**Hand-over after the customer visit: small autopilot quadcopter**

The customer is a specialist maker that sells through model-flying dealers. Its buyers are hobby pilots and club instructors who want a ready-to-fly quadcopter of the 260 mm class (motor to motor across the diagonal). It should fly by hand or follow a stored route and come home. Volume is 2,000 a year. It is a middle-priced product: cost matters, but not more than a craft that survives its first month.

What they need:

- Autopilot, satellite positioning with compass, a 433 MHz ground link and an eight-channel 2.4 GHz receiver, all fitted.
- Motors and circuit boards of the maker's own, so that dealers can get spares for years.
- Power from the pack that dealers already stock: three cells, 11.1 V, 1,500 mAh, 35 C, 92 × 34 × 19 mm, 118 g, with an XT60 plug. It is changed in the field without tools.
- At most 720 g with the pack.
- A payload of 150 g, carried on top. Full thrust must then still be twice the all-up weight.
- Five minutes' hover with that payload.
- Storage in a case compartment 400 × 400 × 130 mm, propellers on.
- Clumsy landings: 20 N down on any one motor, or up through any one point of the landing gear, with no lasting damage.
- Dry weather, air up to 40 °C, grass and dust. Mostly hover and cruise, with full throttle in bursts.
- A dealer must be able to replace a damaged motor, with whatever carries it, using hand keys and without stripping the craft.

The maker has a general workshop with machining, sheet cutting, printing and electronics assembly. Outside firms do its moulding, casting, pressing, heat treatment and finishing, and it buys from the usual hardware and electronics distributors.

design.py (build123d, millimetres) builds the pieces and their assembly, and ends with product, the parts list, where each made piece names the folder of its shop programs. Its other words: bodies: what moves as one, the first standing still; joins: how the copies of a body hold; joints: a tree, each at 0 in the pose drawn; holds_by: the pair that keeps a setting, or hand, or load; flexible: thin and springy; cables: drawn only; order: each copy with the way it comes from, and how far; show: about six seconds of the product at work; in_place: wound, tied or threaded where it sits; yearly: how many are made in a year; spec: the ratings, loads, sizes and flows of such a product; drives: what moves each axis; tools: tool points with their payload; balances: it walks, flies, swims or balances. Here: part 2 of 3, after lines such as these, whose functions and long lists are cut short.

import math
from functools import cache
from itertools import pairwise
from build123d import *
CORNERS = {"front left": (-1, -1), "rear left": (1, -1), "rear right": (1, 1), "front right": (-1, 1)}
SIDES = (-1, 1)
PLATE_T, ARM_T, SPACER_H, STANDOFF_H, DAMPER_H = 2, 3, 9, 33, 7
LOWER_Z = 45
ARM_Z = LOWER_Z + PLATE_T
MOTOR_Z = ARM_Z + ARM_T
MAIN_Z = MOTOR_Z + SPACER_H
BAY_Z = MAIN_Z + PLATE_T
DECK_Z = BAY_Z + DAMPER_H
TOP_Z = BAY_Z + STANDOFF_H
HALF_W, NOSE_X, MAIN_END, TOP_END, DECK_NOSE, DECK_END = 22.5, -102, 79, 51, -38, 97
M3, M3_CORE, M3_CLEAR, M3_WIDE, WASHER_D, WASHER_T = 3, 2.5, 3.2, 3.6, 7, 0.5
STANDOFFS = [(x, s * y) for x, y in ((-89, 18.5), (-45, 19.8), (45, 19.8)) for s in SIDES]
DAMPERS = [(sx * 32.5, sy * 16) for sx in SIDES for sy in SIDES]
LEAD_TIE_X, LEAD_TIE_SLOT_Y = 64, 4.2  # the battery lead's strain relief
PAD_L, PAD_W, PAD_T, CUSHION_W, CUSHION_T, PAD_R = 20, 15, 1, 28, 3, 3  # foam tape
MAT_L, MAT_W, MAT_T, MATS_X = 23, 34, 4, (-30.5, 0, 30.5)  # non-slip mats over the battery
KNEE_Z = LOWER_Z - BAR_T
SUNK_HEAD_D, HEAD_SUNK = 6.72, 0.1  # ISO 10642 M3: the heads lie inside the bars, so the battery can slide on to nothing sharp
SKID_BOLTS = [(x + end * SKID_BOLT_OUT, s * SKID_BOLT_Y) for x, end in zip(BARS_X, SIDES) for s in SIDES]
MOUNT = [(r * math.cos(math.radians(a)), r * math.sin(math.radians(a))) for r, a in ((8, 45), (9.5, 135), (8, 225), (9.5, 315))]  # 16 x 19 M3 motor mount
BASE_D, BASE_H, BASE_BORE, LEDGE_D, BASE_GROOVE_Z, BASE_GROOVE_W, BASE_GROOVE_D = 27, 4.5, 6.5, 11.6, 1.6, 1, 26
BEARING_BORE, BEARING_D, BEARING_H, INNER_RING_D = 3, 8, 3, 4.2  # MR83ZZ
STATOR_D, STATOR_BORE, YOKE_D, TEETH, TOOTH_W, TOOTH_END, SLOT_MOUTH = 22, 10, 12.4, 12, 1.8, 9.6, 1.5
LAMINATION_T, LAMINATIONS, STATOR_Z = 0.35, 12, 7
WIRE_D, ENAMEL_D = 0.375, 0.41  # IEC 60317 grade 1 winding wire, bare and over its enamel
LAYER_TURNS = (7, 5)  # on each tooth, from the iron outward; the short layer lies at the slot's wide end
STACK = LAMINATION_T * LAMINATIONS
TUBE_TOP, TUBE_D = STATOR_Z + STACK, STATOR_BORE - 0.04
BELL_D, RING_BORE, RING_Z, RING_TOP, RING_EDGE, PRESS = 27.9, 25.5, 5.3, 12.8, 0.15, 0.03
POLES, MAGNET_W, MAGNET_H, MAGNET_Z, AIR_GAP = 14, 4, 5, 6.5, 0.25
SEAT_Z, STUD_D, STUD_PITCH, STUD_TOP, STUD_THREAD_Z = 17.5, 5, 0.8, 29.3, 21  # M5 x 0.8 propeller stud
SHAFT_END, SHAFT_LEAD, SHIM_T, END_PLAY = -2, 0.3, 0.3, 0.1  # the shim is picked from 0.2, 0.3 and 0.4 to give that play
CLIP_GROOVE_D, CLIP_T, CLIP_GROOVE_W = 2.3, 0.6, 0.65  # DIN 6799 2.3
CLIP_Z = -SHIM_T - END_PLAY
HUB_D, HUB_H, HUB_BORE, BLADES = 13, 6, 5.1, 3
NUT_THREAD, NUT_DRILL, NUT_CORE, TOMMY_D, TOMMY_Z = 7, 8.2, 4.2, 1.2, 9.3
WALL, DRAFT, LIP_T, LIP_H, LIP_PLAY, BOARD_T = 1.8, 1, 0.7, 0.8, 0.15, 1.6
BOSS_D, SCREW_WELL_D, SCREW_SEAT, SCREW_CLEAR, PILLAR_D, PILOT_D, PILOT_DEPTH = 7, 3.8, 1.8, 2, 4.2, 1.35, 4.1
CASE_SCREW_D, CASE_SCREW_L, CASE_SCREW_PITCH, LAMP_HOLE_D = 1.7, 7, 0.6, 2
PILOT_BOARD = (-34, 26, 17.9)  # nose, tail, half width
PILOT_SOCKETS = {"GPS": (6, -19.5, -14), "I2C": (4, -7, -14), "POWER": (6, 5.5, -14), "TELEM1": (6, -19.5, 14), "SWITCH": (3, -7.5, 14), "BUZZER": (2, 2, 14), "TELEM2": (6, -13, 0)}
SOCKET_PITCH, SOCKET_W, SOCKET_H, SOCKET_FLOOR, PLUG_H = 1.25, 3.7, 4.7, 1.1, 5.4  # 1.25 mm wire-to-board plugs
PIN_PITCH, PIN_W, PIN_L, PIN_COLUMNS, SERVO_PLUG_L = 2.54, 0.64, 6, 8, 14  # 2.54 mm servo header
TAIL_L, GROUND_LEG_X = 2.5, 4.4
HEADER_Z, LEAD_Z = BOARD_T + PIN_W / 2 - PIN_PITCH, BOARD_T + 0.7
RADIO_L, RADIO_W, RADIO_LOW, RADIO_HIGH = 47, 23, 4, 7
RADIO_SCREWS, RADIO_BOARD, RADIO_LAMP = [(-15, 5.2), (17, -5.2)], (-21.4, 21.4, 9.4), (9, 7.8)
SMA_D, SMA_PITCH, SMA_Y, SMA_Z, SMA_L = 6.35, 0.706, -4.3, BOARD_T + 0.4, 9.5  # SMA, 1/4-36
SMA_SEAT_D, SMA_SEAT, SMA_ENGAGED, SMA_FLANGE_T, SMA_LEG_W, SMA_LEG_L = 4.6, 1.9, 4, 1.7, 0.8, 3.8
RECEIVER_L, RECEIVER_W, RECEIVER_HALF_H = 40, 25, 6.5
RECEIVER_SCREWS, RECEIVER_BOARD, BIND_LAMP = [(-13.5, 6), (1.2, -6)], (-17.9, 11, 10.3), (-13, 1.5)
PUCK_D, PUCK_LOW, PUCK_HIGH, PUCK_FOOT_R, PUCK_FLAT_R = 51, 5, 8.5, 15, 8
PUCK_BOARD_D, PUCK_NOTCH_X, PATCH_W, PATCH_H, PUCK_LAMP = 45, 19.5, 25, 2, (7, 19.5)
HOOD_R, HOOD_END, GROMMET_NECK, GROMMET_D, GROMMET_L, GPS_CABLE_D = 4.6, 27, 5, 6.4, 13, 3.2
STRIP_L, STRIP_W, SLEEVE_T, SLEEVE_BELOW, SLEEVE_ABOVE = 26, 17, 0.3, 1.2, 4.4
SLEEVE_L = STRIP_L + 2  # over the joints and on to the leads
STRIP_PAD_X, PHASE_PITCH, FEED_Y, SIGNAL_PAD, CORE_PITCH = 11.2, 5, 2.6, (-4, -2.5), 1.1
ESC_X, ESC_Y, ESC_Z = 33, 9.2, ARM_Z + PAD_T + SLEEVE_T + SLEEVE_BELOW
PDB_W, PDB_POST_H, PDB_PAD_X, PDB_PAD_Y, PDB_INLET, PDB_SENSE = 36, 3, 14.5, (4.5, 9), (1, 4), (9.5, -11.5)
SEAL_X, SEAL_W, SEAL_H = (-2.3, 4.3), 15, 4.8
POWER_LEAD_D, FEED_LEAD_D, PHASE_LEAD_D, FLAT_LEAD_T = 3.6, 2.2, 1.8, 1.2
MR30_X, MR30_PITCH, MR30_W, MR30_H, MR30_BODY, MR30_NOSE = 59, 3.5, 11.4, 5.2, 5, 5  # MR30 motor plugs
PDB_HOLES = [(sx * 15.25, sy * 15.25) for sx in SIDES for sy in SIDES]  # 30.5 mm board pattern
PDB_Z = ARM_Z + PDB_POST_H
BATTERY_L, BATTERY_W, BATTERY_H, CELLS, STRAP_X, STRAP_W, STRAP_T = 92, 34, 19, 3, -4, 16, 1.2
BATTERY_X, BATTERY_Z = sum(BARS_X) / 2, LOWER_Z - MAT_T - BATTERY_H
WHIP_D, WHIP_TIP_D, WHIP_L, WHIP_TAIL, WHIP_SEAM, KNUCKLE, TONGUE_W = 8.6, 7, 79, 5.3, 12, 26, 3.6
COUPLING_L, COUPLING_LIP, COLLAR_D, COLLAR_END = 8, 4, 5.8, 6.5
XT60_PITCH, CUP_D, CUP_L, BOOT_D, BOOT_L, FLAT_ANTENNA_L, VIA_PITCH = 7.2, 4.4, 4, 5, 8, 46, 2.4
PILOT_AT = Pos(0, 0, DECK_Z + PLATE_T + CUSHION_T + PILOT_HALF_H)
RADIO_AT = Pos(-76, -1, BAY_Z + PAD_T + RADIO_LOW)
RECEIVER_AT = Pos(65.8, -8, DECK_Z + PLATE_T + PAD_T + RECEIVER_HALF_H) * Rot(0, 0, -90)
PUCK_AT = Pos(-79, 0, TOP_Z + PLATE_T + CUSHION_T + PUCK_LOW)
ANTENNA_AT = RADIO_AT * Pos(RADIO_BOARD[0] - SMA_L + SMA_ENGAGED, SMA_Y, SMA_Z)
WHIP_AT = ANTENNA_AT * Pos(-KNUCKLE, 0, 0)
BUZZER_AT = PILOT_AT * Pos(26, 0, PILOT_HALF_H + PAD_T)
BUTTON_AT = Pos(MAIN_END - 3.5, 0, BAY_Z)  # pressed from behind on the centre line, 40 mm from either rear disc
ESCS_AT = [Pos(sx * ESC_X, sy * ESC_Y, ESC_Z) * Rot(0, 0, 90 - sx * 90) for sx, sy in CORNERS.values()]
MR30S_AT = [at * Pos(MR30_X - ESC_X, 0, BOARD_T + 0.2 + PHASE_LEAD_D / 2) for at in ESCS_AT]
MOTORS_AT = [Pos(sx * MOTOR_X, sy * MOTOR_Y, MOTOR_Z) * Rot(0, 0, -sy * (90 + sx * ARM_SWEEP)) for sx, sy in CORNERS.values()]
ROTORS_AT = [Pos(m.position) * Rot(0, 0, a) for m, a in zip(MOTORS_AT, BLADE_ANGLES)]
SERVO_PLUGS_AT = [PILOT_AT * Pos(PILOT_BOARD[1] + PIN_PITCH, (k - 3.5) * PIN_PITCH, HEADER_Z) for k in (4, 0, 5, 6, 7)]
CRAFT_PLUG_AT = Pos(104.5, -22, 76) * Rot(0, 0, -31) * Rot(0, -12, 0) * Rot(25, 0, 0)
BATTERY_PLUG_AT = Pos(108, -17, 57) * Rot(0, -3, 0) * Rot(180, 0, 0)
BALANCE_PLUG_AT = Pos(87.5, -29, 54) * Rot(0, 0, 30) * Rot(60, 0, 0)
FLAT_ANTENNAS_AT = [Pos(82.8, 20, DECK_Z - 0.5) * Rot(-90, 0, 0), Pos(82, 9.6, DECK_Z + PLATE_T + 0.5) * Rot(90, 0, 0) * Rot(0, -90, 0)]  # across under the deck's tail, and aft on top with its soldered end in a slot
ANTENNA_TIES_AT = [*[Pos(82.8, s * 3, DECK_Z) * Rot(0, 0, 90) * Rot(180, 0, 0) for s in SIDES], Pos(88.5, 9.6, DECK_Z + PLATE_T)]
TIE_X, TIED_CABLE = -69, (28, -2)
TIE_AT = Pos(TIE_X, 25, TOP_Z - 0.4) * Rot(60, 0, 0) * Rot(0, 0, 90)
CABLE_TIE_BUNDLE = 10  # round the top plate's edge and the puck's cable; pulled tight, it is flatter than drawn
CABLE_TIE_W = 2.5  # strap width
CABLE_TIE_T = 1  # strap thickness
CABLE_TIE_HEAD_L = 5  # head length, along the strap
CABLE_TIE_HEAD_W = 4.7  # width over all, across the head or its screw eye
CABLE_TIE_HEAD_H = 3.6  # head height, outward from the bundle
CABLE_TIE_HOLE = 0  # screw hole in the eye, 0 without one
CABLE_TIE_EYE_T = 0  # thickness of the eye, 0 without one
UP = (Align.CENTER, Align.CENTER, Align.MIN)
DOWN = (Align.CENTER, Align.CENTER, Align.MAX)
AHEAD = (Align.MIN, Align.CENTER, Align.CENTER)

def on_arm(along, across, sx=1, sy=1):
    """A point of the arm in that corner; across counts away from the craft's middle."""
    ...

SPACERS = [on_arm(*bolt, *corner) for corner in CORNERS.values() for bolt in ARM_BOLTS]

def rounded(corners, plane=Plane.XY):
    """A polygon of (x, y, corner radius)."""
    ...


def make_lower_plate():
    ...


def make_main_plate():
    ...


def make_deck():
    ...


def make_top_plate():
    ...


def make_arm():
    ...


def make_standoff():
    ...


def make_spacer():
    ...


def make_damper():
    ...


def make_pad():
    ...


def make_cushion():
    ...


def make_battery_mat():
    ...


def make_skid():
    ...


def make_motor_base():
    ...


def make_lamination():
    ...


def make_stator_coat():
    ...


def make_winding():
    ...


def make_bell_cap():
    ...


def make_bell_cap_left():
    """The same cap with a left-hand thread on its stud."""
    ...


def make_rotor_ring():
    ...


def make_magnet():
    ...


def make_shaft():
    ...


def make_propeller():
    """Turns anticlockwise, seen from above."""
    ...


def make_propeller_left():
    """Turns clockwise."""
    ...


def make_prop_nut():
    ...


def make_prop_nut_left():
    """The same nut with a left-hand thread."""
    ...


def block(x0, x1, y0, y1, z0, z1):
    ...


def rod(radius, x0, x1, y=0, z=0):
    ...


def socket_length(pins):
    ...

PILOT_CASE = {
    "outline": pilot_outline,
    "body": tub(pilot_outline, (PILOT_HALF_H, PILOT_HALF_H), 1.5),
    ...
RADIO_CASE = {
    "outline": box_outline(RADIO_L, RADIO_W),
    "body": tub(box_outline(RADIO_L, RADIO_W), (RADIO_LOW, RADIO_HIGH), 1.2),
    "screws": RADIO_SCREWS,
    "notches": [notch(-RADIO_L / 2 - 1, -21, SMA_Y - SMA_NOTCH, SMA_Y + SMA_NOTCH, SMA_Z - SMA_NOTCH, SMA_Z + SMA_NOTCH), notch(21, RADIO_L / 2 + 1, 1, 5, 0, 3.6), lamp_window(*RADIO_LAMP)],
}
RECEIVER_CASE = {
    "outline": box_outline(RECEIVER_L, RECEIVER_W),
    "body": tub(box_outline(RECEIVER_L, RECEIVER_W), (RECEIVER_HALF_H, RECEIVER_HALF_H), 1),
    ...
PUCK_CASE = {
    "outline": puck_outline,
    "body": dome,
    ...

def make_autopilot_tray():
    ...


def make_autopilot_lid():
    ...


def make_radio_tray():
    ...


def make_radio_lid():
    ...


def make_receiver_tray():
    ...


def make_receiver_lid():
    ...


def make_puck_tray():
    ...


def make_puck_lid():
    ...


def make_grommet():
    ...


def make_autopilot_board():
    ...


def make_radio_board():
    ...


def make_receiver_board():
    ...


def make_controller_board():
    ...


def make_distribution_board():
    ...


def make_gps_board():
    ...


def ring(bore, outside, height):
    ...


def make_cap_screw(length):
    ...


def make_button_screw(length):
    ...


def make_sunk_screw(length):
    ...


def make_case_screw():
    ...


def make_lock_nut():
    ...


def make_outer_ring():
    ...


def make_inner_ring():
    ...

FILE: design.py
def make_clip():
    with BuildPart() as clip:
        with BuildSketch():
            Circle(3)
            Circle(CLIP_GROOVE_D / 2, mode=Mode.SUBTRACT)
            Polygon((0, -0.9), (3, -1.3), (3, 1.3), (0, 0.9), align=None, mode=Mode.SUBTRACT)
        extrude(amount=CLIP_T)
    return clip.part


def make_sleeve():
    room = SLEEVE_BELOW + SLEEVE_ABOVE
    with BuildPart() as sleeve:
        with BuildSketch(Plane.YZ):
            with Locations((0, room / 2 - SLEEVE_BELOW)):
                RectangleRounded(STRIP_W + 2 * SLEEVE_T, room + 2 * SLEEVE_T, 2 * SLEEVE_T)
                Rectangle(STRIP_W, room, mode=Mode.SUBTRACT)
        extrude(amount=SLEEVE_L / 2, both=True)
    return sleeve.part


def on_land(d):
    """The height of a lead's middle, where it lies in the solder."""
    return BOARD_T + 0.2 + d / 2


def make_joint_seal():
    """Covers the two joints that lie ahead of the fuses."""
    with BuildPart() as seal:
        add(block(*SEAL_X, -SEAL_W / 2, SEAL_W / 2, BOARD_T, BOARD_T + SEAL_H))
        fillet(seal.edges().group_by(Axis.Z)[-1].filter_by(Axis.X), 1.5)
        add([rod(POWER_LEAD_D / 2, PDB_INLET[0], SEAL_X[1], s * PDB_INLET[1], on_land(POWER_LEAD_D)) for s in SIDES], mode=Mode.SUBTRACT)
    return seal.part


def mr30_section(inset):
    """MR30: one side is round and one square, so it goes in one way only."""
    y, z = MR30_W / 2 - inset, MR30_H / 2 - inset
    return rounded([(-y, -z, z - 0.1), (y, -z, 0.4), (y, z, 0.4), (-y, z, z - 0.1)], Plane.YZ)


def make_mr30(male):
    """The socket's leads enter at x = 0; the plug is drawn as it sits on it."""
    contacts, mouth, floor = [n * MR30_PITCH for n in (-1, 0, 1)], MR30_BODY, MR30_BODY + MR30_NOSE
    with BuildPart() as half:
        if male:
            extrude(mr30_section(0).moved(Pos(mouth, 0, 0)), MR30_NOSE + MR30_BODY, dir=(1, 0, 0))
            extrude(mr30_section(0.6).moved(Pos(mouth, 0, 0)), MR30_NOSE, dir=(1, 0, 0), mode=Mode.SUBTRACT)
            add([rod(1 + PRESS / 2, mouth + 1, floor, y) for y in contacts])
        else:
            extrude(mr30_section(0), MR30_BODY, dir=(1, 0, 0))
            extrude(mr30_section(0.65), floor - 0.2, dir=(1, 0, 0))
            add([rod(1, mouth, floor, y) for y in contacts], mode=Mode.SUBTRACT)
        back = (floor + MR30_BODY - 2) * male
        add([rod(PHASE_LEAD_D / 2, back, back + 2, y) for y in contacts], mode=Mode.SUBTRACT)
    return half.part


def make_lead_boot():
    with BuildPart() as boot:
        with BuildSketch(Plane.YZ):
            with Locations((0, 1.4)):
                SlotOverall(6.4, 2.8)
                SlotOverall(5.6, 2, mode=Mode.SUBTRACT)
        extrude(amount=4)
    return boot.part


def make_socket(pins):
    with BuildPart() as socket:
        Box(socket_length(pins), SOCKET_W, SOCKET_H, align=UP)
        with Locations((0, 0, SOCKET_FLOOR)):
            Box(socket_length(pins) - 1.2, SOCKET_W - 1.1, SOCKET_H, align=UP, mode=Mode.SUBTRACT)
            with Locations((0, SOCKET_W / 2, 0)):  # keyway
                Box(1, 2, SOCKET_H, align=UP, mode=Mode.SUBTRACT)
    return socket.part


def make_plug(pins):
    with BuildPart() as plug:
        Box(socket_length(pins) - 1.2 + PRESS, SOCKET_W - 1.1, PLUG_H, align=UP)
        with Locations((0, SOCKET_W / 2 - 0.5, 0)):  # key
            Box(0.9, 0.8, PLUG_H, align=UP)
        with Locations((0, 0, PLUG_H)):
            with GridLocations(SOCKET_PITCH, 0, pins, 1):
                Box(0.8, 1.2, 1, mode=Mode.SUBTRACT)
    return plug.part


def make_header():
    with BuildPart() as header:
        Box(PIN_PITCH, PIN_COLUMNS * PIN_PITCH, 3 * PIN_PITCH, align=AHEAD)
        with BuildSketch(Plane.YZ):
            with GridLocations(PIN_PITCH, PIN_PITCH, PIN_COLUMNS, 3):
                Rectangle(PIN_W, PIN_W)
        extrude(amount=PIN_PITCH + PIN_L)
        with BuildSketch(Plane.YZ):  # signal tails on the board, supply tails under it
            with Locations((0, PIN_PITCH), (0, PIN_PITCH - PIN_W - BOARD_T)):
                with GridLocations(PIN_PITCH, 0, PIN_COLUMNS, 1):
                    Rectangle(PIN_W, PIN_W)
        extrude(amount=-TAIL_L)
        for k in range(PIN_COLUMNS):  # the ground row's legs bend up to the board
            y, half = (k - (PIN_COLUMNS - 1) / 2) * PIN_PITCH, PIN_W / 2
            add(block(-GROUND_LEG_X - half, 0, y - half, y + half, -PIN_PITCH - half, half - PIN_PITCH))
            add(block(-GROUND_LEG_X - half, half - GROUND_LEG_X, y - half, y + half, -PIN_PITCH, -HEADER_Z))
    return header.part


def make_servo_plug():
    with BuildPart() as plug:
        Box(SERVO_PLUG_L, PIN_PITCH - 0.24, 3 * PIN_PITCH - 0.1, align=AHEAD)
        with BuildSketch(Plane.YZ):
            with GridLocations(0, PIN_PITCH, 1, 3):
                Rectangle(PIN_W - PRESS, PIN_W)
        extrude(amount=PIN_L + 1, mode=Mode.SUBTRACT)
    return plug.part


def make_sma_jack():
    outer = (-SMA_D / 2, SMA_D / 2 - SMA_LEG_W)
    legs = [*((y, BOARD_T - SMA_Z) for y in (*outer, -SMA_LEG_W / 2)), *((y, -SMA_Z - SMA_LEG_W) for y in outer)]
    with BuildPart() as jack:
        add(rod(SMA_D / 2, -SMA_L, -SMA_FLANGE_T))
        add(block(-SMA_FLANGE_T, 0, -SMA_D / 2, SMA_D / 2, -SMA_D / 2, SMA_D / 2))
        for y, z in legs:  # they straddle the board, and are soldered on both faces
            add(block(0, SMA_LEG_L, y, y + SMA_LEG_W, z, z + SMA_LEG_W))
        add(rod(SMA_SEAT_D / 2, -SMA_L, SMA_SEAT - SMA_L), mode=Mode.SUBTRACT)
    return jack.part


def make_antenna_nut():
    """The SMA plug's captive coupling nut: it clamps the base on the jack's seat, at whatever angle the whip is held."""
    with BuildPart() as nut:
        with BuildSketch(Plane.YZ):
            Circle(4.5)
            with PolarLocations(5.2, 8):
                Circle(1.1, mode=Mode.SUBTRACT)
        extrude(amount=-COUPLING_L)
        add(rod(SMA_D / 2, -COLLAR_END, 0), mode=Mode.SUBTRACT)
        add(rod(COUPLING_LIP / 2 + 0.05, -COUPLING_L, 0), mode=Mode.SUBTRACT)
    return nut.part


def make_antenna_base():
    with BuildPart() as base:
        add(rod(SMA_SEAT_D / 2 - 0.02, -COLLAR_END, SMA_SEAT - SMA_ENGAGED))
        add(rod(COLLAR_D / 2, -COLLAR_END, 1 - COLLAR_END))
        add(rod(COUPLING_LIP / 2, -COUPLING_L - 0.2, -COLLAR_END))
        add(rod(3.4, -9.5, -COUPLING_L - 0.2))
        add(rod(4, WHIP_TAIL + 0.3 - KNUCKLE, -9.5))
        with BuildSketch(Plane.XZ):
            SlotCenterPoint((3.5 - KNUCKLE, 0), (-KNUCKLE, 0), 4.8)
        extrude(amount=TONGUE_W / 2, both=True)
        with Locations((-KNUCKLE, 0, 0)):
            Cylinder(1, WHIP_D + 0.2, rotation=(90, 0, 0))
    return base.part


def make_whip():
    r, tip = WHIP_D / 2, WHIP_TIP_D / 2
    grooves = [p for z in (WHIP_L - 12.5, WHIP_L - 10.5) for p in ((tip, z), (tip - 0.25, z + 0.3), (tip, z + 0.6))]
    with BuildPart() as whip:
        revolve(rounded([(0, -WHIP_TAIL - 1, 0), (r, -WHIP_TAIL - 1, 0), (r, WHIP_SEAM - 0.4, 0), (r - 0.2, WHIP_SEAM - 0.2, 0), (r, WHIP_SEAM, 0), *[(x, z, 0) for x, z in grooves], (tip, WHIP_L, tip - 0.3), (0, WHIP_L, 0)], Plane.XZ), Axis.Z)
        with BuildSketch(Plane.XZ):
            Rectangle(2 * WHIP_D, WHIP_D, align=(Align.CENTER, Align.MAX))
            Circle(WHIP_TAIL, mode=Mode.SUBTRACT)
            Circle(1.02)
        extrude(amount=WHIP_D, both=True, mode=Mode.SUBTRACT)
        add(block(-2.6, WHIP_D, -TONGUE_W / 2 - 0.02, TONGUE_W / 2 + 0.02, -WHIP_D, 2.6), mode=Mode.SUBTRACT)
    return whip.part


def make_flat_antenna():
    with BuildPart() as antenna:
        Box(5.6, 1, FLAT_ANTENNA_L, align=DOWN)
        Box(2, 1.8, 5, align=DOWN)
        with BuildSketch(Plane.XZ):  # two staggered rows of plated holes
            with Locations((-1.7, -FLAT_ANTENNA_L / 4 - 1.5), (-0.8, -FLAT_ANTENNA_L / 4 - 1.5 - VIA_PITCH / 2)):
                with GridLocations(0, VIA_PITCH, 1, 7):
                    Circle(0.3)
        extrude(amount=1, both=True, mode=Mode.SUBTRACT)
    return antenna.part


def make_patch():
    with BuildPart() as patch:
        with BuildSketch():
            RectangleRounded(PATCH_W, PATCH_W, 4)
        extrude(amount=PATCH_H)
    return patch.part


def make_buzzer():
    with BuildPart() as buzzer:
        with BuildSketch():
            SlotOverall(35, 7, rotation=90)
            with GridLocations(0, 29.5, 1, 2):
                Circle(1.1, mode=Mode.SUBTRACT)
        extrude(amount=1.2)
        Cylinder(12.5, 4.5, align=UP)
        fillet(buzzer.edges().group_by(Axis.Z)[-1], 1)
        with Locations((0, 0, 4.5)):
            Hole(2.5, 3)
    return buzzer.part


def make_button():
    with BuildPart() as button:
        Box(7, 7, 3.5, align=UP)
        add(rod(1.5, 3.5, 6, z=1.75))
    return button.part


def make_battery():
    with BuildPart() as battery:
        with BuildSketch(Plane.YZ):
            with Locations((0, BATTERY_H / 2)):
                Rectangle(BATTERY_W - 1.5, BATTERY_H - 2)
                with GridLocations(0, BATTERY_H / CELLS + 0.05, 1, CELLS):
                    RectangleRounded(BATTERY_W - 0.2, BATTERY_H / CELLS - 0.1, 1.5)
        extrude(amount=BATTERY_L / 2 - 1, both=True)
        with BuildSketch(Plane.YZ.offset(BATTERY_L / 2)):  # tape over the cell tabs
            with Locations((0, BATTERY_H / 2)):
                RectangleRounded(BATTERY_W, BATTERY_H, 1.2)
        extrude(amount=-17)
    return battery.part


def make_strap():
    low, side = BATTERY_Z, BATTERY_W / 2
    half = [(HALF_W, ARM_Z, 0), (HALF_W, LOWER_Z, 0), (side, low, 0)]
    lean = math.degrees(math.atan2(HALF_W - side, LOWER_Z - low))
    with BuildPart() as strap:
        with BuildSketch(Plane.YZ):
            inside = rounded(half + [(-y, z, r) for y, z, r in reversed(half)])
            offset(inside, STRAP_T)
            add(inside, mode=Mode.SUBTRACT)
        extrude(amount=STRAP_W / 2, both=True)
        with BuildSketch(Plane(Pos(0, -side, low) * Rot(90 + lean, 0, 0)).offset(STRAP_T - 0.1)):  # the hook-and-loop tail
            add(rounded([(-STRAP_W / 2, 0, 0), (STRAP_W / 2, 0, 0), (STRAP_W / 2, 27, 7), (-STRAP_W / 2, 27, 7)]))
        extrude(amount=STRAP_T)
    return strap.part


def xt60_section(inset):
    """XT60: the bevelled side is minus."""
    y, z, cut = 7.8 - inset, 4.05 - inset, 2.6 - inset / 2
    return rounded([(-y, cut - z, 0), (cut - y, -z, 0), (y, -z, 0.5), (y, z, 0.5), (cut - y, z, 0), (-y, z - cut, 0)], Plane.YZ)


def make_xt60(male):
    contacts = [s * XT60_PITCH / 2 for s in SIDES]
    with BuildPart() as plug:
        extrude(xt60_section(0), 16 if male else 8)
        if male:
            extrude(xt60_section(0.9).moved(Pos(8, 0, 0)), 8, mode=Mode.SUBTRACT)
            add([rod(1.75, 8, 15, y) for y in contacts])
        else:
            extrude(xt60_section(1), 15.8)
            add([rod(1.8, 8, 16, y) for y in contacts], mode=Mode.SUBTRACT)
        add([rod(CUP_D / 2, -CUP_L, 0, y) for y in contacts])
        with Locations((4, 0, -4.05), (4, 0, 4.05)):  # finger grips
            Box(5, 9, 0.8, mode=Mode.SUBTRACT)
    return plug.part


def make_balance_plug():
    with BuildPart() as plug:
        Box(7.5, 10, 3.8, align=AHEAD)
        Box(1, 11.5, 4.4, align=AHEAD)
    return plug.part


def make_cable_tie_tie():
    r = CABLE_TIE_BUNDLE / 2
    with BuildPart() as tie:
        with Locations((-r - CABLE_TIE_T / 2, 0, -r - CABLE_TIE_HEAD_H / 2)):
            Box(CABLE_TIE_HEAD_L, CABLE_TIE_HEAD_W, CABLE_TIE_HEAD_H)
            fillet(tie.edges().filter_by(Axis.Z), CABLE_TIE_HEAD_L / 5)
            fillet(tie.faces().sort_by(Axis.Z)[0].edges(), CABLE_TIE_T / 3)
            Box(CABLE_TIE_T * 2, CABLE_TIE_W + 0.6, CABLE_TIE_HEAD_H, mode=Mode.SUBTRACT)  # the slot for the tail
            Box(CABLE_TIE_T, CABLE_TIE_W, CABLE_TIE_HEAD_H)  # the tail, cut flush
        with BuildSketch(Plane.XZ):  # the strap leaves the head sideways and comes back down into it
            Circle(r + CABLE_TIE_T)
            with Locations((-(r + CABLE_TIE_T) / 2, -(r + CABLE_TIE_T) / 2)):
                Rectangle(r + CABLE_TIE_T, r + CABLE_TIE_T)
            Circle(r, mode=Mode.SUBTRACT)
            with Locations((-r / 2, -r / 2)):
                Rectangle(r, r, mode=Mode.SUBTRACT)
        extrude(amount=CABLE_TIE_W / 2, both=True)
        if CABLE_TIE_HOLE:  # the screw eye below the head, its back flush with the head's side, so that the tail runs along the wall
            with BuildSketch(Plane((-r - CABLE_TIE_T / 2 - CABLE_TIE_HEAD_L / 2, 0, -r - CABLE_TIE_HEAD_H - CABLE_TIE_HOLE), (0, 1, 0), (1, 0, 0))):
                Circle(CABLE_TIE_HOLE)
                with Locations((0, CABLE_TIE_HOLE / 2 + 0.5)):
                    Rectangle(1.4 * CABLE_TIE_HOLE, CABLE_TIE_HOLE + 1)
                Circle(CABLE_TIE_HOLE / 2, mode=Mode.SUBTRACT)
            extrude(amount=CABLE_TIE_EYE_T)
    return tie.part


def make_lead_tie():
    """The same tie, pulled tight round the two battery leads and the main plate's web; z = 0 is the plate's underside."""
    half, low = POWER_LEAD_D, -POWER_LEAD_D
    with BuildPart() as tie:
        with BuildSketch(Plane.YZ):
            inside = rounded([(-half, low, POWER_LEAD_D / 2), (half, low, POWER_LEAD_D / 2), (half, PLATE_T, 0.3), (-half, PLATE_T, 0.3)])
            offset(inside, CABLE_TIE_T)
            add(inside, mode=Mode.SUBTRACT)
        extrude(amount=CABLE_TIE_W / 2, both=True)
        with Locations((0, 0, low)):
            Box(CABLE_TIE_HEAD_W, CABLE_TIE_HEAD_L, CABLE_TIE_HEAD_H, align=DOWN)
    return tie.part


def make_antenna_tie():
    """A miniature tie round a flat antenna and the deck; z = 0 is the face where they meet."""
    half, low, high = 2.95, -PLATE_T, 1
    width, thick, head, head_h = 1.8, 0.8, 3, 2.2
    with BuildPart() as tie:
        with BuildSketch(Plane.YZ):
            inside = rounded([(-half, low, 0), (half, low, 0), (half, high, 0), (-half, high, 0)])
            offset(inside, thick)
            add(inside, mode=Mode.SUBTRACT)
        extrude(amount=width / 2, both=True)
        with Locations((0, 0, low)):
            Box(head, head, head_h, align=DOWN)
    return tie.part


# ---------------------------------------------------------------- Assembly

FLIP = Rot(180, 0, 0)
ESC_PADS_AT = [m * Pos(0, 0, ARM_Z - ESC_Z) for m in ESCS_AT]
PADS_AT = [*ESC_PADS_AT, *[RADIO_AT * Pos(x, 0, -RADIO_LOW - PAD_T) for x in (-5, 16)], RECEIVER_AT * Pos(-5, 0, -RECEIVER_HALF_H - PAD_T), BUZZER_AT * Pos(0, 0, -PAD_T)]
CUSHIONS_AT = [*[Pos(s * 15, 0, DECK_Z + PLATE_T) for s in SIDES], PUCK_AT * Pos(0, 0, -PUCK_LOW - CUSHION_T)]
CASES_AT = [(PILOT_AT, PILOT_CASE), (RADIO_AT, RADIO_CASE), (RECEIVER_AT, RECEIVER_CASE), (PUCK_AT, PUCK_CASE)]
SOCKETS_AT = {name: PILOT_AT * Pos(x, y, BOARD_T) for name, (_, x, y) in PILOT_SOCKETS.items()}
PLUGS_AT = {name: at * Pos(0, 0, SOCKET_FLOOR) for name, at in SOCKETS_AT.items()}

if __name__ == "__main__":
    arm, standoff, spacer, damper, pad, cushion, mat = make_arm(), make_standoff(), make_spacer(), make_damper(), make_pad(), make_cushion(), make_battery_mat()
    motor_base, lamination, winding, rotor_ring, magnet, shaft = make_motor_base(), make_lamination(), make_winding(), make_rotor_ring(), make_magnet(), make_shaft()
    cap, cap_left, propeller, propeller_left, nut, nut_left = make_bell_cap(), make_bell_cap_left(), make_propeller(), make_propeller_left(), make_prop_nut(), make_prop_nut_left()
    outer_ring, inner_ring, shim, clip = make_outer_ring(), make_inner_ring(), ring(BEARING_BORE + 0.1, 5, SHIM_T), make_clip()
    cap_6, cap_8, button_6, button_10, button_12 = make_cap_screw(6), make_cap_screw(8), make_button_screw(6), make_button_screw(10), make_button_screw(12)
    sunk_10, washer, stator_coat, motor_socket, motor_plug = make_sunk_screw(10), ring(M3_CLEAR, WASHER_D, WASHER_T), make_stator_coat(), make_mr30(False), make_mr30(True)
    case_screw, lock_nut, post, sleeve, controller = make_case_screw(), make_lock_nut(), ring(M3_CLEAR, 6, PDB_POST_H), make_sleeve(), make_controller_board()
    socket_6, plug_6, header, servo_plug, flat_antenna = make_socket(6), make_plug(6), make_header(), make_servo_plug(), make_flat_antenna()
    boot, black_boot, lead_boot, antenna_tie = ring(CUP_D, BOOT_D, BOOT_L), ring(CUP_D, BOOT_D, BOOT_L), make_lead_boot(), make_antenna_tie()
    assembly = Compound(children=[
        Location((0, 0, LOWER_Z)) * make_lower_plate(),  # Lower plate-1
        Location((0, 0, MAIN_Z)) * make_main_plate(),  # Main plate-1
        Location((0, 0, DECK_Z)) * make_deck(),  # Deck-1
        Location((0, 0, TOP_Z)) * make_top_plate(),  # Top plate-1
        Location((0, 0, 0)) * make_skid(),  # Skid-1
        *[m * Pos(0, 0, -ARM_T) * arm for m in MOTORS_AT],  # Arm
        *[Pos(x, y, MOTOR_Z) * spacer for x, y in SPACERS],  # Spacer
        *[Pos(x, y, BAY_Z) * standoff for x, y in STANDOFFS],  # Standoff
        *[Pos(x, y, BAY_Z) * damper for x, y in DAMPERS],  # Damper
        *[Pos(x, y, BAY_Z) * cap_6 for x, y in SPACERS],  # Spacer screw
        *[Pos(x, y, LOWER_Z - WASHER_T) * washer for x, y in SPACERS],  # Washer
        *[Pos(x, y, LOWER_Z - WASHER_T) * FLIP * button_10 for x, y in SPACERS],  # Arm screw
        *[Pos(x, y, MAIN_Z) * FLIP * cap_8 for x, y in STANDOFFS],  # Standoff screw
        *[Pos(x, y, TOP_Z + PLATE_T) * cap_8 for x, y in STANDOFFS],  # Standoff screw
        *[Pos(x, y, KNEE_Z + HEAD_SUNK) * FLIP * sunk_10 for x, y in SKID_BOLTS],  # Skid bolt
        *[Pos(x, y, LOWER_Z) * FLIP * button_12 for x, y in PDB_HOLES],  # Board screw
        *[Pos(x, y, ARM_Z) * Rot(0, 0, 30) * lock_nut for x, y in SKID_BOLTS],  # Lock nut
        *[Pos(x, y, PDB_Z + BOARD_T) * lock_nut for x, y in PDB_HOLES],  # Lock nut
        *[m * motor_base for m in MOTORS_AT],  # Motor base
        *[m * Pos(x, y, -ARM_T) * FLIP * button_6 for m in MOTORS_AT for x, y in MOUNT],  # Motor screw
        *[m * Pos(0, 0, STATOR_Z + k * LAMINATION_T) * lamination for m in MOTORS_AT for k in range(LAMINATIONS)],  # Lamination
        *[m * Pos(0, 0, STATOR_Z + STACK / 2) * stator_coat for m in MOTORS_AT],  # Stator coat
        *[m * Pos(0, 0, STATOR_Z + STACK / 2) * winding for m in MOTORS_AT],  # Winding
        *[m * Pos(BASE_D / 2 + 1, 0, 0) * lead_boot for m in MOTORS_AT],  # Lead boot
        *[m * Pos(0, 0, z) * outer_ring for m in MOTORS_AT for z in (0, TUBE_TOP - BEARING_H)],  # Bearing outer ring
        *[m * Pos(0, 0, z) * inner_ring for m in MOTORS_AT for z in (0, TUBE_TOP - BEARING_H)],  # Bearing inner ring
        *[r * cap_left for r in ROTORS_AT[0::2]],  # Bell cap left
        *[r * cap for r in ROTORS_AT[1::2]],  # Bell cap
        *[r * rotor_ring for r in ROTORS_AT],  # Rotor ring
        *[r * Rot(0, 0, k * 360 / POLES) * Pos(0, 0, MAGNET_Z) * magnet for r in ROTORS_AT for k in range(POLES)],  # Magnet
        *[r * shaft for r in ROTORS_AT],  # Shaft
        *[r * Pos(0, 0, -SHIM_T) * shim for r in ROTORS_AT],  # Shim
        *[m * Pos(0, 0, CLIP_Z - CLIP_T) * clip for m in MOTORS_AT],  # Shaft clip
        *[r * Pos(0, 0, SEAT_Z) * propeller_left for r in ROTORS_AT[0::2]],  # Propeller left
        *[r * Pos(0, 0, SEAT_Z) * propeller for r in ROTORS_AT[1::2]],  # Propeller
        *[r * Pos(0, 0, SEAT_Z + HUB_H) * nut_left for r in ROTORS_AT[0::2]],  # Prop nut left
        *[r * Pos(0, 0, SEAT_Z + HUB_H) * nut for r in ROTORS_AT[1::2]],  # Prop nut
        *[Pos(x, y, ARM_Z) * post for x, y in PDB_HOLES],  # Board post
        Location((0, 0, PDB_Z)) * make_distribution_board(),  # Distribution board-1
        *[at * controller for at in ESCS_AT],  # Controller board
        Location((0, 0, PDB_Z)) * make_joint_seal(),  # Joint seal-1
        *[at * sleeve for at in ESCS_AT],  # Sleeve
        *[at * motor_socket for at in MR30S_AT],  # Motor socket
        *[at * motor_plug for at in MR30S_AT],  # Motor plug
        *[at * pad for at in PADS_AT],  # Pad
        *[at * cushion for at in CUSHIONS_AT],  # Cushion
        *[Pos(x, 0, LOWER_Z - MAT_T) * mat for x in MATS_X],  # Battery mat

        PILOT_AT * make_autopilot_tray(),  # Autopilot tray-1
        PILOT_AT * make_autopilot_board(),  # Autopilot board-1
        PILOT_AT * make_autopilot_lid(),  # Autopilot lid-1
        *[SOCKETS_AT[name] * socket_6 for name in ("GPS", "POWER", "TELEM1", "TELEM2")],  # Socket six
        SOCKETS_AT["I2C"] * make_socket(4),  # Socket four-1
        SOCKETS_AT["SWITCH"] * make_socket(3),  # Socket three-1
        SOCKETS_AT["BUZZER"] * make_socket(2),  # Socket two-1
        *[PLUGS_AT[name] * plug_6 for name in ("GPS", "POWER", "TELEM1")],  # Plug six
        PLUGS_AT["I2C"] * make_plug(4),  # Plug four-1
        PLUGS_AT["SWITCH"] * make_plug(3),  # Plug three-1
        PLUGS_AT["BUZZER"] * make_plug(2),  # Plug two-1
        PILOT_AT * Pos(PILOT_BOARD[1], 0, HEADER_Z) * header,  # Servo header-1
        RECEIVER_AT * Pos(RECEIVER_BOARD[1], 0, HEADER_Z) * header,  # Servo header-2
        *[at * servo_plug for at in SERVO_PLUGS_AT],  # Servo plug
        BUZZER_AT * make_buzzer(),  # Buzzer-1
        BUTTON_AT * make_button(),  # Safety button-1
        RADIO_AT * make_radio_tray(),  # Radio tray-1
        RADIO_AT * make_radio_board(),  # Radio board-1
        RADIO_AT * make_radio_lid(),  # Radio lid-1
        RADIO_AT * Pos(RADIO_BOARD[0], SMA_Y, SMA_Z) * make_sma_jack(),  # Antenna jack-1
        ANTENNA_AT * make_antenna_nut(),  # Antenna nut-1
        ANTENNA_AT * make_antenna_base(),  # Antenna base-1
        WHIP_AT * make_whip(),  # Antenna whip-1
        RECEIVER_AT * make_receiver_tray(),  # Receiver tray-1
        RECEIVER_AT * make_receiver_board(),  # Receiver board-1
        RECEIVER_AT * make_receiver_lid(),  # Receiver lid-1
        *[at * flat_antenna for at in FLAT_ANTENNAS_AT],  # Flat antenna
        PUCK_AT * make_puck_tray(),  # Puck tray-1
        PUCK_AT * make_gps_board(),  # GPS board-1
        PUCK_AT * Pos(0, 0, BOARD_T) * Rot(0, 0, 45) * make_patch(),  # Patch antenna-1
        PUCK_AT * make_puck_lid(),  # Puck lid-1
        PUCK_AT * Pos(HOOD_END, 0, 0) * Rot(0, 90, 0) * make_grommet(),  # Grommet-1
        *[at * Pos(x, y, -SCREW_SEAT) * FLIP * case_screw for at, case in CASES_AT for x, y in case["screws"]],  # Case screw
        Location((BATTERY_X, 0, BATTERY_Z)) * make_battery(),  # Battery-1
        Location((STRAP_X, 0, 0)) * make_strap(),  # Strap-1
        CRAFT_PLUG_AT * make_xt60(True),  # Craft plug-1
        BATTERY_PLUG_AT * make_xt60(False),  # Battery plug-1
        *[at * Pos(0, XT60_PITCH / 2, 0) * Rot(0, -90, 0) * boot for at in (CRAFT_PLUG_AT, BATTERY_PLUG_AT)],  # Red boot
        *[at * Pos(0, -XT60_PITCH / 2, 0) * Rot(0, -90, 0) * black_boot for at in (CRAFT_PLUG_AT, BATTERY_PLUG_AT)],  # Black boot
        BALANCE_PLUG_AT * make_balance_plug(),  # Balance plug-1
        TIE_AT * make_cable_tie_tie(),  # Cable tie-1
        Location((LEAD_TIE_X, 0, MAIN_Z)) * make_lead_tie(),  # Lead tie-1
        *[at * antenna_tie for at in ANTENNA_TIES_AT],  # Antenna tie
    ])


# ---------------------------------------------------------------- Product


def copies(name, first, last=None):
    return [f"{name}-{k}" for k in (range(first, last + 1) if last else range(1, first + 1))]


def of_motor(name, k, each):
    return copies(name, k * each + 1, (k + 1) * each)


def handed(name, k):
    return f"{name}{'' if k % 2 else ' left'}-{k // 2 + 1}"


def spot(place, x=0, y=0, z=0):
    return tuple((place * Pos(x, y, z)).position)


def cable(d, colour, *points):
    """A lead on the frame that runs smoothly through its points."""
    p = [Vector(q) for q in points]
    legs = [(b - a).normalized() for a, b in zip(p, p[1:])]
    ways = [legs[0], *[(a + b).normalized() for a, b in zip(legs, legs[1:])], legs[-1]]
    return {"d": d, "finish": f"{colour} plastic", "through": [["frame", list(q), list(w)] for q, w in zip(p, ways)]}


def at_mr30(k, n, x):
    """A point in line with contact n (-1, 0, 1) of motor k's plugs; 1 is the one nearest the centre line."""
    sx, sy = list(CORNERS.values())[k]
    return spot(MR30S_AT[k], x, -sx * sy * n * MR30_PITCH)


def phase_lead(k, n):
    """Lead n of motor k: along the arm, between the spacers, round its slack loop to its plug."""
    sx, sy = list(CORNERS.values())[k]
    stack, back = PHASE_LEAD_D * n, MR30_NOSE + 2 * MR30_BODY
    arm_way = [(9, stack, 3.9), (11.5, stack, 2.2), (14.3, stack, 1.45), (18.5, stack, 1.4), (22, stack, 1.4), (42, stack - 2.5, 2.6), (58, stack / 2 - 1.5, 4.2 + 0.85 * stack), (69.5, 0, 4.6 + stack), (76, 3.2, 4.6 + stack)]
    if sx < 0:  # the middle lead's place, and the step from lead to lead
        loop = [(69, 25, 54, 0.3, 0, 1.9), (76, 24.5, 50.5, 1.4, 0, 1.4), (79.5, 23, 43, 1.9, 0, 0), (80, 19, 35, 1.9, 0, 0), (80.5, 12.5, 31.5, 1.9, -0.5, 0), (81, 6.5, 36.5, 1.7, -1, 0), (81.5, 7.5, 44, 1, -2.8, 0), (79.7, 8.7, 50.2, 0.3, -3.3, 0.2)]
    else:
        loop = [(67, 26.5, 54.3, 0, 0, 1.9), (74, 29.5, 53.8, 0, 0.6, 1.8), (80, 27.5, 53.2, 1, 1, 1.5), (83.5, 20.5, 52.8, 1.9, 0, 0.9), (81, 12.5, 52.4, 1.7, -2, 0.3)]
    points = [(*on_arm(s, w, sx, sy), MOTOR_Z + z) for s, w, z in arm_way]
    points += [(sx * (x + n * dx), sy * (y + n * dy), z + n * dz) for x, y, z, dx, dy, dz in loop]
    return cable(PHASE_LEAD_D, "black", *points, *[at_mr30(k, n, back + run) for run in (0.3, -0.3, -2)])


def phase_tail(k, n):
    """From the controller's land, past the skid's bolt, to its socket."""
    sx, sy = list(CORNERS.values())[k]
    lane = [spot(ESCS_AT[k], x, -sx * sy * n * PHASE_PITCH, on_land(PHASE_LEAD_D)) for x in (STRIP_PAD_X, 18, 20)]
    return cable(PHASE_LEAD_D, "black", *lane, *[at_mr30(k, n, x) for x in (-0.3, 0.3, 2)])


def feed_lead(k, pole):
    start = spot(ESCS_AT[k], -STRIP_PAD_X, pole * FEED_Y, on_land(FEED_LEAD_D))
    sx, sy = list(CORNERS.values())[k]
    y, z = sy * PDB_PAD_Y[abs(start[1]) > ESC_Y], PDB_Z + on_land(FEED_LEAD_D)
    return cable(FEED_LEAD_D, RED if pole > 0 else "black", start, (sx * (PDB_W / 2 + 0.3), (start[1] + y) / 2, z), (sx * PDB_PAD_X, y, z))


def into_sleeve(k, n=0):
    """A servo lead comes in between two phase tails and over the switches; n is its core."""
    x, y = SIGNAL_PAD
    return [spot(ESCS_AT[k], along, y + n * CORE_PITCH, z) for along, z in ((SLEEVE_L / 2 + 1, 3.7), (SLEEVE_L / 2 - 2, 3.7), (x + 4.5, 3.5), (x, on_land(FLAT_LEAD_T)))]


def servo_lead(k, *way):
    """A flat three-core lead from output k to its controller."""
    return cable(FLAT_LEAD_T, "black", *[spot(SERVO_PLUGS_AT[k], SERVO_PLUG_L + run) for run in (0, 0.5)], *way, *into_sleeve(k))


def servo_cores(k, way, end):
    """The ground, supply and signal cores (-1, 0, 1) of a servo lead, side by side; end gives each one's last points."""
    plug = lambda n: [spot(SERVO_PLUGS_AT[k], SERVO_PLUG_L + run, 0, n * PIN_PITCH) for run in (0, 0.5)]
    return [cable(0.9, colour, *plug(n), *[(x, y, z + n) for x, y, z in way], *end(n)) for n, colour in ((-1, "black"), (0, RED), (1, "white"))]


def into_plug(name, bearing):
    """The last bend of a lead, which comes from that bearing, down into a plug on the autopilot."""
    at, r = PLUGS_AT[name] * Pos(0, 0, PLUG_H) * Rot(0, 0, bearing), 3.3 * FLAT_LEAD_T
    return [*[spot(at, r - r * math.cos(a), 0, r * math.sin(a)) for a in map(math.radians, (90, 60, 30, 0))], spot(at, z=-0.5)]


def from_inlet(pole):
    """A battery lead from its plated hole, through the seal and along under the main plate to its tie."""
    (x, y), lane, high = PDB_INLET, pole * POWER_LEAD_D / 2, MAIN_Z - POWER_LEAD_D / 2
    sealed = [(along, pole * y, PDB_Z + on_land(POWER_LEAD_D)) for along in (x, SEAL_X[1] - 1, SEAL_X[1])]
    return [*sealed, *[(along, lane, high) for along in (22, 26, LEAD_TIE_X - 3, LEAD_TIE_X + 2)]]


def xt60_tail(plug, pole):
    return [spot(plug, -back, pole * XT60_PITCH / 2) for back in (BOOT_L - 1, BOOT_L - 2.5, CUP_L)]


def from_receiver(y):
    return [spot(RECEIVER_AT, -x, y, LEAD_Z) for x in (16.3, 19, 20.3)]


def motor_steps(k):
    down, up, n = [0, 0, -1], [0, 0, 1], k + 1
    outer, inner = of_motor("Bearing outer ring", k, 2), of_motor("Bearing inner ring", k, 2)
    bell = [put([handed("Bell cap", k)]), put([f"Shaft-{n}"], down, 25), put([f"Rotor ring-{n}"], down), put(of_motor("Magnet", k, POLES), down)]
    first, *sheets = of_motor("Lamination", k, LAMINATIONS)
    pack = [put([first]), *[put([c], up) for c in sheets], {"put": [f"Stator coat-{n}"], "in_place": "poured"}, {"put": [f"Winding-{n}"], "in_place": "wound"}]
    stator = [put([f"Motor base-{n}"]), put([outer[0], inner[0]], down), put([outer[1], inner[1]], up), put([f"@stator {n}"], up)]
    rotor = [put([f"@bell {n}"], up, 35), put([f"Shim-{n}"], down), put([f"Shaft clip-{n}"], list(Vector(spot(MOTORS_AT[k], -1)) - MOTORS_AT[k].position), 20)]
    return [{"group": f"bell {n}", "steps": bell}, {"group": f"stator {n}", "steps": pack}, {"group": f"motor {n}", "steps": stator + rotor}]


def put(names, way=None, travel=15):
    return {"put": names, "from": way, "travel": travel} if way else {"put": names}


def case_steps(name, pcb, fitted, screws, extra=()):
    inside = [{"group": f"{name} circuit", "steps": [put([pcb]), *fitted]}] if fitted else []
    steps = [put([f"{name} tray-1"]), put([f"@{name} circuit" if fitted else pcb], ABOVE), *extra, put([f"{name} lid-1"], ABOVE), put(screws, BELOW)]
    return [*inside, {"group": name, "steps": steps}]


def made(folder, material, finish, **more):
    return {"folder": folder, "material": material, "finish": finish, **more}


def bought(name, material, finish, grams, **more):
    return {"bought": name, "material": material, "finish": finish, "grams": grams, **more}


def thread(male, d, pitch, start, end):
    return {"male": male, "d": d, "pitch": pitch, "from": start, "to": end}


ABOVE, BELOW, BEHIND, BEFORE = [0, 0, 1], [0, 0, -1], [1, 0, 0], [-1, 0, 0]
ROTORS = [f"{corner} rotor" for corner in CORNERS]
SOCKETS = [*copies("Socket six", 4), "Socket four-1", "Socket three-1", "Socket two-1"]
PLUGS = {"Plug six-1": "Socket six-1", "Plug six-2": "Socket six-2", "Plug six-3": "Socket six-3", "Plug four-1": "Socket four-1", "Plug three-1": "Socket three-1", "Plug two-1": "Socket two-1"}
SLEEVED = list(zip(copies("Controller board", 4), copies("Sleeve", 4)))
TAPED = [*[("Lower plate-1", f"Sleeve-{n}") for n in range(1, 5)], *[("Main plate-1", "Radio tray-1")] * 2, ("Deck-1", "Receiver tray-1"), ("Autopilot lid-1", "Buzzer-1")]
CUSHIONED = [*[("Deck-1", "Autopilot tray-1")] * 2, ("Top plate-1", "Puck tray-1")]
RED = "#c8202c"
BATTERY_END = BATTERY_X + BATTERY_L / 2
CARBON, ALLOY, CASE_BLACK = "#2d2e30 plastic", "aluminium 6061-T6", "#222224 plastic"
STUD_THREAD = [thread(True, STUD_D, STUD_PITCH, [0, 0, STUD_THREAD_Z], [0, 0, STUD_TOP])]
NUT_THREADS = [thread(False, STUD_D, STUD_PITCH, [0, 0, 0], [0, 0, NUT_THREAD])]
BEARING, ANTENNA, TIE = "ball bearing MR83ZZ 3 x 8 x 3", "whip antenna 433 MHz, SMA, with friction hinge", "cable tie 2.5 x 100, nylon, 80 N"
GPS_CABLE = cable(GPS_CABLE_D, "black", *[spot(PUCK_AT, x) for x in (PUCK_NOTCH_X, HOOD_END + GROMMET_L - 1.5, HOOD_END + GROMMET_L)], (-31.5, 4.5, 103.5), (-31, 15, 101.5), (-41, 25, 97.5), (-56, 28, 93.5), *[(TIE_X + x, TIED_CABLE[0], TOP_Z + TIED_CABLE[1]) for x in (2, -2)], (-90, 26, 85), (-100, 14, 79), (-103, 1, 77), (-100, -13, 76), (-90, -25, 75.5), (-76, -30, 76), (-62, -30.5, 78), (-45, -28.5, 83), (-38, -26.7, 86.2), (-31, -24, 89), (-25, -19, 90.5), spot(PLUGS_AT["GPS"], -0.5, -0.3, PLUG_H + 1.2))

product = {
    "name": "260 mm quadcopter with autopilot and GPS",
    "yearly": 2000,
    "balances": True,
    "pieces": {
        "Lower plate": made("lower_plate", "aluminium 7075-T6", "black anodised"),
        "Main plate": made("main_plate", "phenolic laminate", CARBON),
        "Deck": made("deck", "phenolic laminate", CARBON),
        "Top plate": made("top_plate", "phenolic laminate", CARBON),
        "Arm": made("arm", "aluminium 7075-T6", "black anodised"),
        "Skid": made("skid", "PA6", "#eeece6 plastic"),
        "Spacer": made("spacer", ALLOY, "#c41428 anodised"),
        "Standoff": made("standoff", ALLOY, "#c41428 anodised"),
        "Damper": made("damper", "silicone", "#2b9cc4 rubber"),  # 30 Shore A
        "Pad": made("pad", "foam", "black foam"),
        "Cushion": made("cushion", "foam", "black foam"),
        "Battery mat": made("battery_mat", "rubber", "black rubber"),
        "Motor base": made("motor_base", ALLOY, "black anodised"),
        "Lamination": made("lamination", "electrical steel M270-35A", "steel"),
        "Bell cap": made("bell_cap", ALLOY, "black anodised", threads=STUD_THREAD),
        "Bell cap left": made("bell_cap_left", ALLOY, "black anodised", threads=STUD_THREAD),
        "Rotor ring": made("rotor_ring", "mild steel S235", "blackened steel"),
        "Shaft": made("shaft", "stainless steel 420", "stainless steel"),
        "Propeller": made("propeller", "PC", "#e6f23a plastic"),
        "Propeller left": made("propeller_left", "PC", "#e6f23a plastic"),
        "Prop nut": made("prop_nut", ALLOY, "aluminium", threads=NUT_THREADS),
        "Prop nut left": made("prop_nut_left", ALLOY, "black anodised", threads=NUT_THREADS),
        "Autopilot tray": made("autopilot_tray", "ABS", CASE_BLACK),
        "Autopilot lid": made("autopilot_lid", "ABS", CASE_BLACK),
        "Radio tray": made("radio_tray", "ABS", CASE_BLACK),
        "Radio lid": made("radio_lid", "ABS", CASE_BLACK),
        "Receiver tray": made("receiver_tray", "ABS", CASE_BLACK),
        "Receiver lid": made("receiver_lid", "ABS", CASE_BLACK),
        "Puck tray": made("puck_tray", "ABS", CASE_BLACK),
        "Puck lid": made("puck_lid", "ABS", CASE_BLACK),
        "Grommet": made("grommet", "TPE", "black rubber"),
        "Distribution board": made("distribution_board", "FR4", "black"),  # lacquered once its leads are on, which is not drawn
        "Controller board": made("controller_board", "FR4", "black"),
        "Autopilot board": made("autopilot_board", "FR4", "green"),
        "Radio board": made("radio_board", "FR4", "green"),
        "Receiver board": made("receiver_board", "FR4", "green"),
        "GPS board": made("gps_board", "FR4", "green"),
        # Screws that end in aluminium are set with medium thread-locker, and the antenna's nut with low-strength; neither is drawn
        "Spacer screw": {"bought": "ISO4762 M3x6", "finish": "blackened steel"},
        "Standoff screw": {"bought": "ISO4762 M3x8", "finish": "blackened steel"},
        "Washer": {"bought": "ISO7089 M3", "finish": "blackened steel"},
        "Arm screw": {"bought": "ISO7380 M3x10", "finish": "blackened steel"},
        "Motor screw": {"bought": "ISO7380 M3x6", "finish": "blackened steel"},
        "Skid bolt": {"bought": "ISO10642 M3x10", "finish": "blackened steel"},  # a spanner holds its nut through the open end of the lower bay
        "Board screw": {"bought": "ISO7380 M3x12", "finish": "blackened steel"},
        "Lock nut": {"bought": "ISO10511 M3"},
        "Case screw": bought("pan-head screw for plastics 1.7 x 7", "steel", "blackened steel", 0.18, threads=[thread(True, CASE_SCREW_D, -CASE_SCREW_PITCH, [0, 0, 0], [0, 0, -CASE_SCREW_L])]),
        "Shaft clip": {"bought": "DIN6799 2.3", "flexible": True},
        "Shim": bought("shim ring 3 x 5 x 0.3", "brass", "brass", 0.03),
        "Bearing outer ring": bought(BEARING, "steel", "steel", 0.5),
        "Bearing inner ring": bought(BEARING, "steel", "steel", 0.15),
        "Winding": bought(f"enamelled copper wire {WIRE_D}, grade 1, class 180, wound in place: {TEETH} coils of {sum(LAYER_TURNS)} turns, in delta", "copper", "copper", 2.6),  # flyer-wound; each layer is drawn as a block
        "Stator coat": bought("insulating epoxy resin, class F, dip-coated on the masked stack 0.15 thick and cured", "epoxy resin", "#2f6b4a plastic", 0.2),
        "Lead boot": bought("heat-shrink sleeve 5 x 4", "polyolefin", "black plastic", 0.03),
        "Magnet": bought("neodymium arc magnet N35SH 4 x 5 x 1.5", "neodymium", "nickel", 0.22),
        "Board post": bought("nylon spacer 3.2 x 6 x 3", "PA6", "black plastic", 0.07),
        "Sleeve": bought("adhesive-lined heat-shrink sleeve, 18 wide", "polyolefin", "black plastic", 0.45),
        "Joint seal": bought("neutral-cure silicone potting compound", "silicone", "black rubber", 0.45),
        "Motor socket": bought("MR30 plug, female, 3 pins, keyed, 15 A, 30 A peak", "PA6", "black plastic", 0.9),
        "Motor plug": bought("MR30 plug, male, 3 pins, keyed, 15 A, 30 A peak", "PA6", "black plastic", 1),
        "Socket six": bought("board socket 1.25 mm, 6 pins, upright", "PA6", "#e8e4d8 plastic", 0.25),
        "Socket four": bought("board socket 1.25 mm, 4 pins, upright", "PA6", "#e8e4d8 plastic", 0.2),
        "Socket three": bought("board socket 1.25 mm, 3 pins, upright", "PA6", "#e8e4d8 plastic", 0.15),
        "Socket two": bought("board socket 1.25 mm, 2 pins, upright", "PA6", "#e8e4d8 plastic", 0.1),
        "Plug six": bought("crimp plug 1.25 mm, 6 pins, keyed", "PA6", "white plastic", 0.2),
        "Plug four": bought("crimp plug 1.25 mm, 4 pins, keyed", "PA6", "white plastic", 0.15),
        "Plug three": bought("crimp plug 1.25 mm, 3 pins, keyed", "PA6", "white plastic", 0.1),
        "Plug two": bought("crimp plug 1.25 mm, 2 pins, keyed", "PA6", "white plastic", 0.1),
        "Servo header": bought("pin header 3 x 8, 2.54 mm pitch, edge mount", "brass", "#55565a plastic", 1.8),
        "Servo plug": bought("servo plug, 3 pins, 2.54 mm pitch", "PA6", "black plastic", 0.4),
        "Buzzer": bought("piezo buzzer 3 to 5 V, 25 mm", "ABS", "black plastic", 3),
        "Safety button": bought("push button with lamp, 7 mm, side-operated, self-adhesive", "PA6", "black plastic", 0.6),
        "Antenna jack": bought("SMA jack, edge mount", "brass", "brass", 2.2, threads=[thread(True, SMA_D, SMA_PITCH, [-SMA_L, 0, 0], [-3, 0, 0])]),
        "Antenna nut": bought(ANTENNA, "brass", CASE_BLACK, 1.5, threads=[thread(False, SMA_D, SMA_PITCH, [0, 0, 0], [-SMA_ENGAGED - 1, 0, 0])]),
        "Antenna base": bought(ANTENNA, "brass", CASE_BLACK, 2.5),
        "Antenna whip": bought(ANTENNA, "ABS", CASE_BLACK, 5),
        "Flat antenna": bought("printed antenna 2.4 GHz on a coaxial lead", "FR4", "black plastic", 0.8),
        "Patch antenna": bought("ceramic patch antenna 1575 MHz, 25 x 25 x 2", "ceramic", "#c9a58c plastic", 5.5),
        "Battery": bought("lithium polymer battery 3S, 11.1 V, 1500 mAh, 35 C", "lithium polymer", "#c8c9cb plastic", 118),
        "Strap": bought("hook-and-loop battery strap 16 x 200", "fabric", "black fabric", 3),
        "Craft plug": bought("XT60 plug, male, 30 A, 60 A peak", "PA6", "#242426 plastic", 3.6),
        "Battery plug": bought("XT60 plug, female, 30 A, 60 A peak", "PA6", "#f0a030 plastic", 3.4),
        "Red boot": bought("adhesive-lined heat-shrink sleeve 5 x 8, red", "polyolefin", "#c8202c plastic", 0.05),
        "Black boot": bought("adhesive-lined heat-shrink sleeve 5 x 8, black", "polyolefin", "black plastic", 0.05),
        "Balance plug": bought("balance plug 2.5 mm, 4 pins", "PA6", "black plastic", 0.5),
        "Cable tie": bought(TIE, "pa66", "natural white nylon", 0.3, flexible=True),
        "Lead tie": bought(TIE, "pa66", "black plastic", 0.3, flexible=True),
        "Antenna tie": bought("miniature cable tie 1.8 x 70, nylon", "pa66", "black plastic", 0.1, flexible=True),
    },
    "bodies": {
        "frame": ["Lower plate-1"],
        **{
            rotor: [*[handed(name, k) for name in ("Bell cap", "Propeller", "Prop nut")], *[f"{name}-{k + 1}" for name in ("Rotor ring", "Shaft", "Shim", "Shaft clip")], *of_motor("Magnet", k, POLES), *of_motor("Bearing inner ring", k, 2)]
            for k, rotor in enumerate(ROTORS)
        },
        "whip": ["Antenna whip-1"],
    },
    "joins": [
        *[[a, b, "glue"] for k in range(4) for a, b in pairwise(of_motor("Lamination", k, LAMINATIONS))],  # baked on the keyed mandrel, by their bonding varnish
        *[[f"Stator coat-{k + 1}", of_motor("Lamination", k, LAMINATIONS)[0], "glue"] for k in range(4)],
        *[[c, f"Motor base-{k + 1}", "glue"] for k in range(4) for c in of_motor("Lamination", k, LAMINATIONS)],
        *[[c, f"Motor base-{k + 1}", "press"] for k in range(4) for c in of_motor("Bearing outer ring", k, 2)],
        *[[c, f"Rotor ring-{k + 1}", "glue"] for k in range(4) for c in of_motor("Magnet", k, POLES)],
        *[[f"{name}-{k + 1}", handed("Bell cap", k), "press"] for k in range(4) for name in ("Shaft", "Rotor ring")],
        *[[f"Shaft clip-{n}", f"Shaft-{n}", "snap"] for n in range(1, 5)],
        *[[c, plate, "snap"] for c in copies("Damper", 4) for plate in ("Main plate-1", "Deck-1")],
        *[[sleeve, pcb, "glue"] for pcb, sleeve in SLEEVED],  # shrunk down on the parts, and drawn square
        *[[f"Pad-{k + 1}", c, "glue"] for k, pair in enumerate(TAPED) for c in pair],
        *[[f"Cushion-{k + 1}", c, "glue"] for k, pair in enumerate(CUSHIONED) for c in pair],
        *[[c, "Lower plate-1", "glue"] for c in copies("Battery mat", len(MATS_X))],
        ["Joint seal-1", "Distribution board-1", "glue"],
        *[[f"{colour} boot-{k + 1}", plug, "glue"] for colour in ("Red", "Black") for k, plug in enumerate(("Craft plug-1", "Battery plug-1"))],
        *[[c, "Autopilot board-1", "solder"] for c in (*SOCKETS, "Servo header-1")],
        # Plugs are held by their sprung contacts, and come out by hand
        *[[plug, socket, "press"] for plug, socket in PLUGS.items()],
        *[[c, "Servo header-1", "press"] for c in copies("Servo plug", 5)],
        *[[f"Motor plug-{n}", f"Motor socket-{n}", "press"] for n in range(1, 5)],
        ["Servo header-2", "Receiver board-1", "solder"],
        ["Antenna jack-1", "Radio board-1", "solder"],
        ["Patch antenna-1", "GPS board-1", "glue"],  # its feed pin, which is soldered through the board, is not drawn
        ["Safety button-1", "Main plate-1", "glue"],
        # The strap closes by hook and loop, and the ties by their ratchets
        ["Strap-1", "Battery-1", "tie"],
        ["Strap-1", "Lower plate-1", "tie"],
        ["Cable tie-1", "Top plate-1", "tie"],
        ["Lead tie-1", "Main plate-1", "tie"],
        *[[f"Antenna tie-{n}", c, "tie"] for n, antenna in ((1, 1), (2, 1), (3, 2)) for c in (f"Flat antenna-{antenna}", "Deck-1")],
    ],
    "joints": [
        *[{"name": corner, "type": "hinge", "on": "frame", "moves": rotor, "at": spot(m), "axis": ABOVE} for corner, rotor, m in zip(CORNERS, ROTORS, MOTORS_AT)],
        {"name": "antenna", "type": "hinge", "on": "frame", "moves": "whip", "at": spot(WHIP_AT), "axis": [0, -1, 0], "range": [0, 90], "holds_by": ["Antenna base-1", "Antenna whip-1"]},
    ],
    # 2300 rpm/V gives 4.15 mN m an ampere: 0.04 N m at 10 A, 0.05 at 12 A. The propeller lifts 1.6 N at 11,000 rpm and 4.3 N near 18,000, where it takes the peak.
    # Full duty would draw 17 A: each controller reads its own shunt and holds its motor to 12 A.
    "drives": [{"joint": corner, "by": [f"Winding-{k + 1}", f"Rotor ring-{k + 1}"], "rated": 0.04, "peak": 0.05, "speed": 108000, "brake": False} for k, corner in enumerate(CORNERS)],
    "tools": [{"on": "Top plate-1", "at": [0, 0, TOP_Z + PLATE_T], "payload_kg": 0.15}],
    # Rails: 11.1 V, 48 A peak: battery (52 A), XT60 pair (main switch and hard stop, drawn open), 14 AWG, distribution board with 60 A of fuses and shunts that read to 90 A.
    #        The pack has no protection of its own: the autopilot reads its voltage and current, and lands on low voltage.
    #        11.1 V, 12 A peak to each controller, 18 AWG; three 20 AWG phases through an MR30 pair to its motor, whose idle phase is its position sensor.
    #        5.3 V, 3 A: distribution board to autopilot, with the voltage and current signals, six wires; there it meets USB through a diode each, so neither feeds the other.
    #        5 V from the autopilot, by current-limited switches: 1 A for radio and puck, 0.5 A for the receiver.
    #        3.3 V: a regulator on each board.
    # Signals: outputs 1 to 4 to the controllers and S.BUS from the receiver by servo leads; puck on GPS and I2C, a bus that its compass has to itself; radio on TELEM1;
    #        buzzer on BUZZER; safety button on SWITCH, without which the outputs stay off. There are no brakes, encoders or fans.
    # A flat lead of several cores is drawn as one cable; a bead of silicone grips the leads in each case's notch
    "cables": [
        *[lead(k, n) for lead in (phase_lead, phase_tail) for k in range(4) for n in (-1, 0, 1)],
        *[feed_lead(k, pole) for k in range(4) for pole in SIDES],
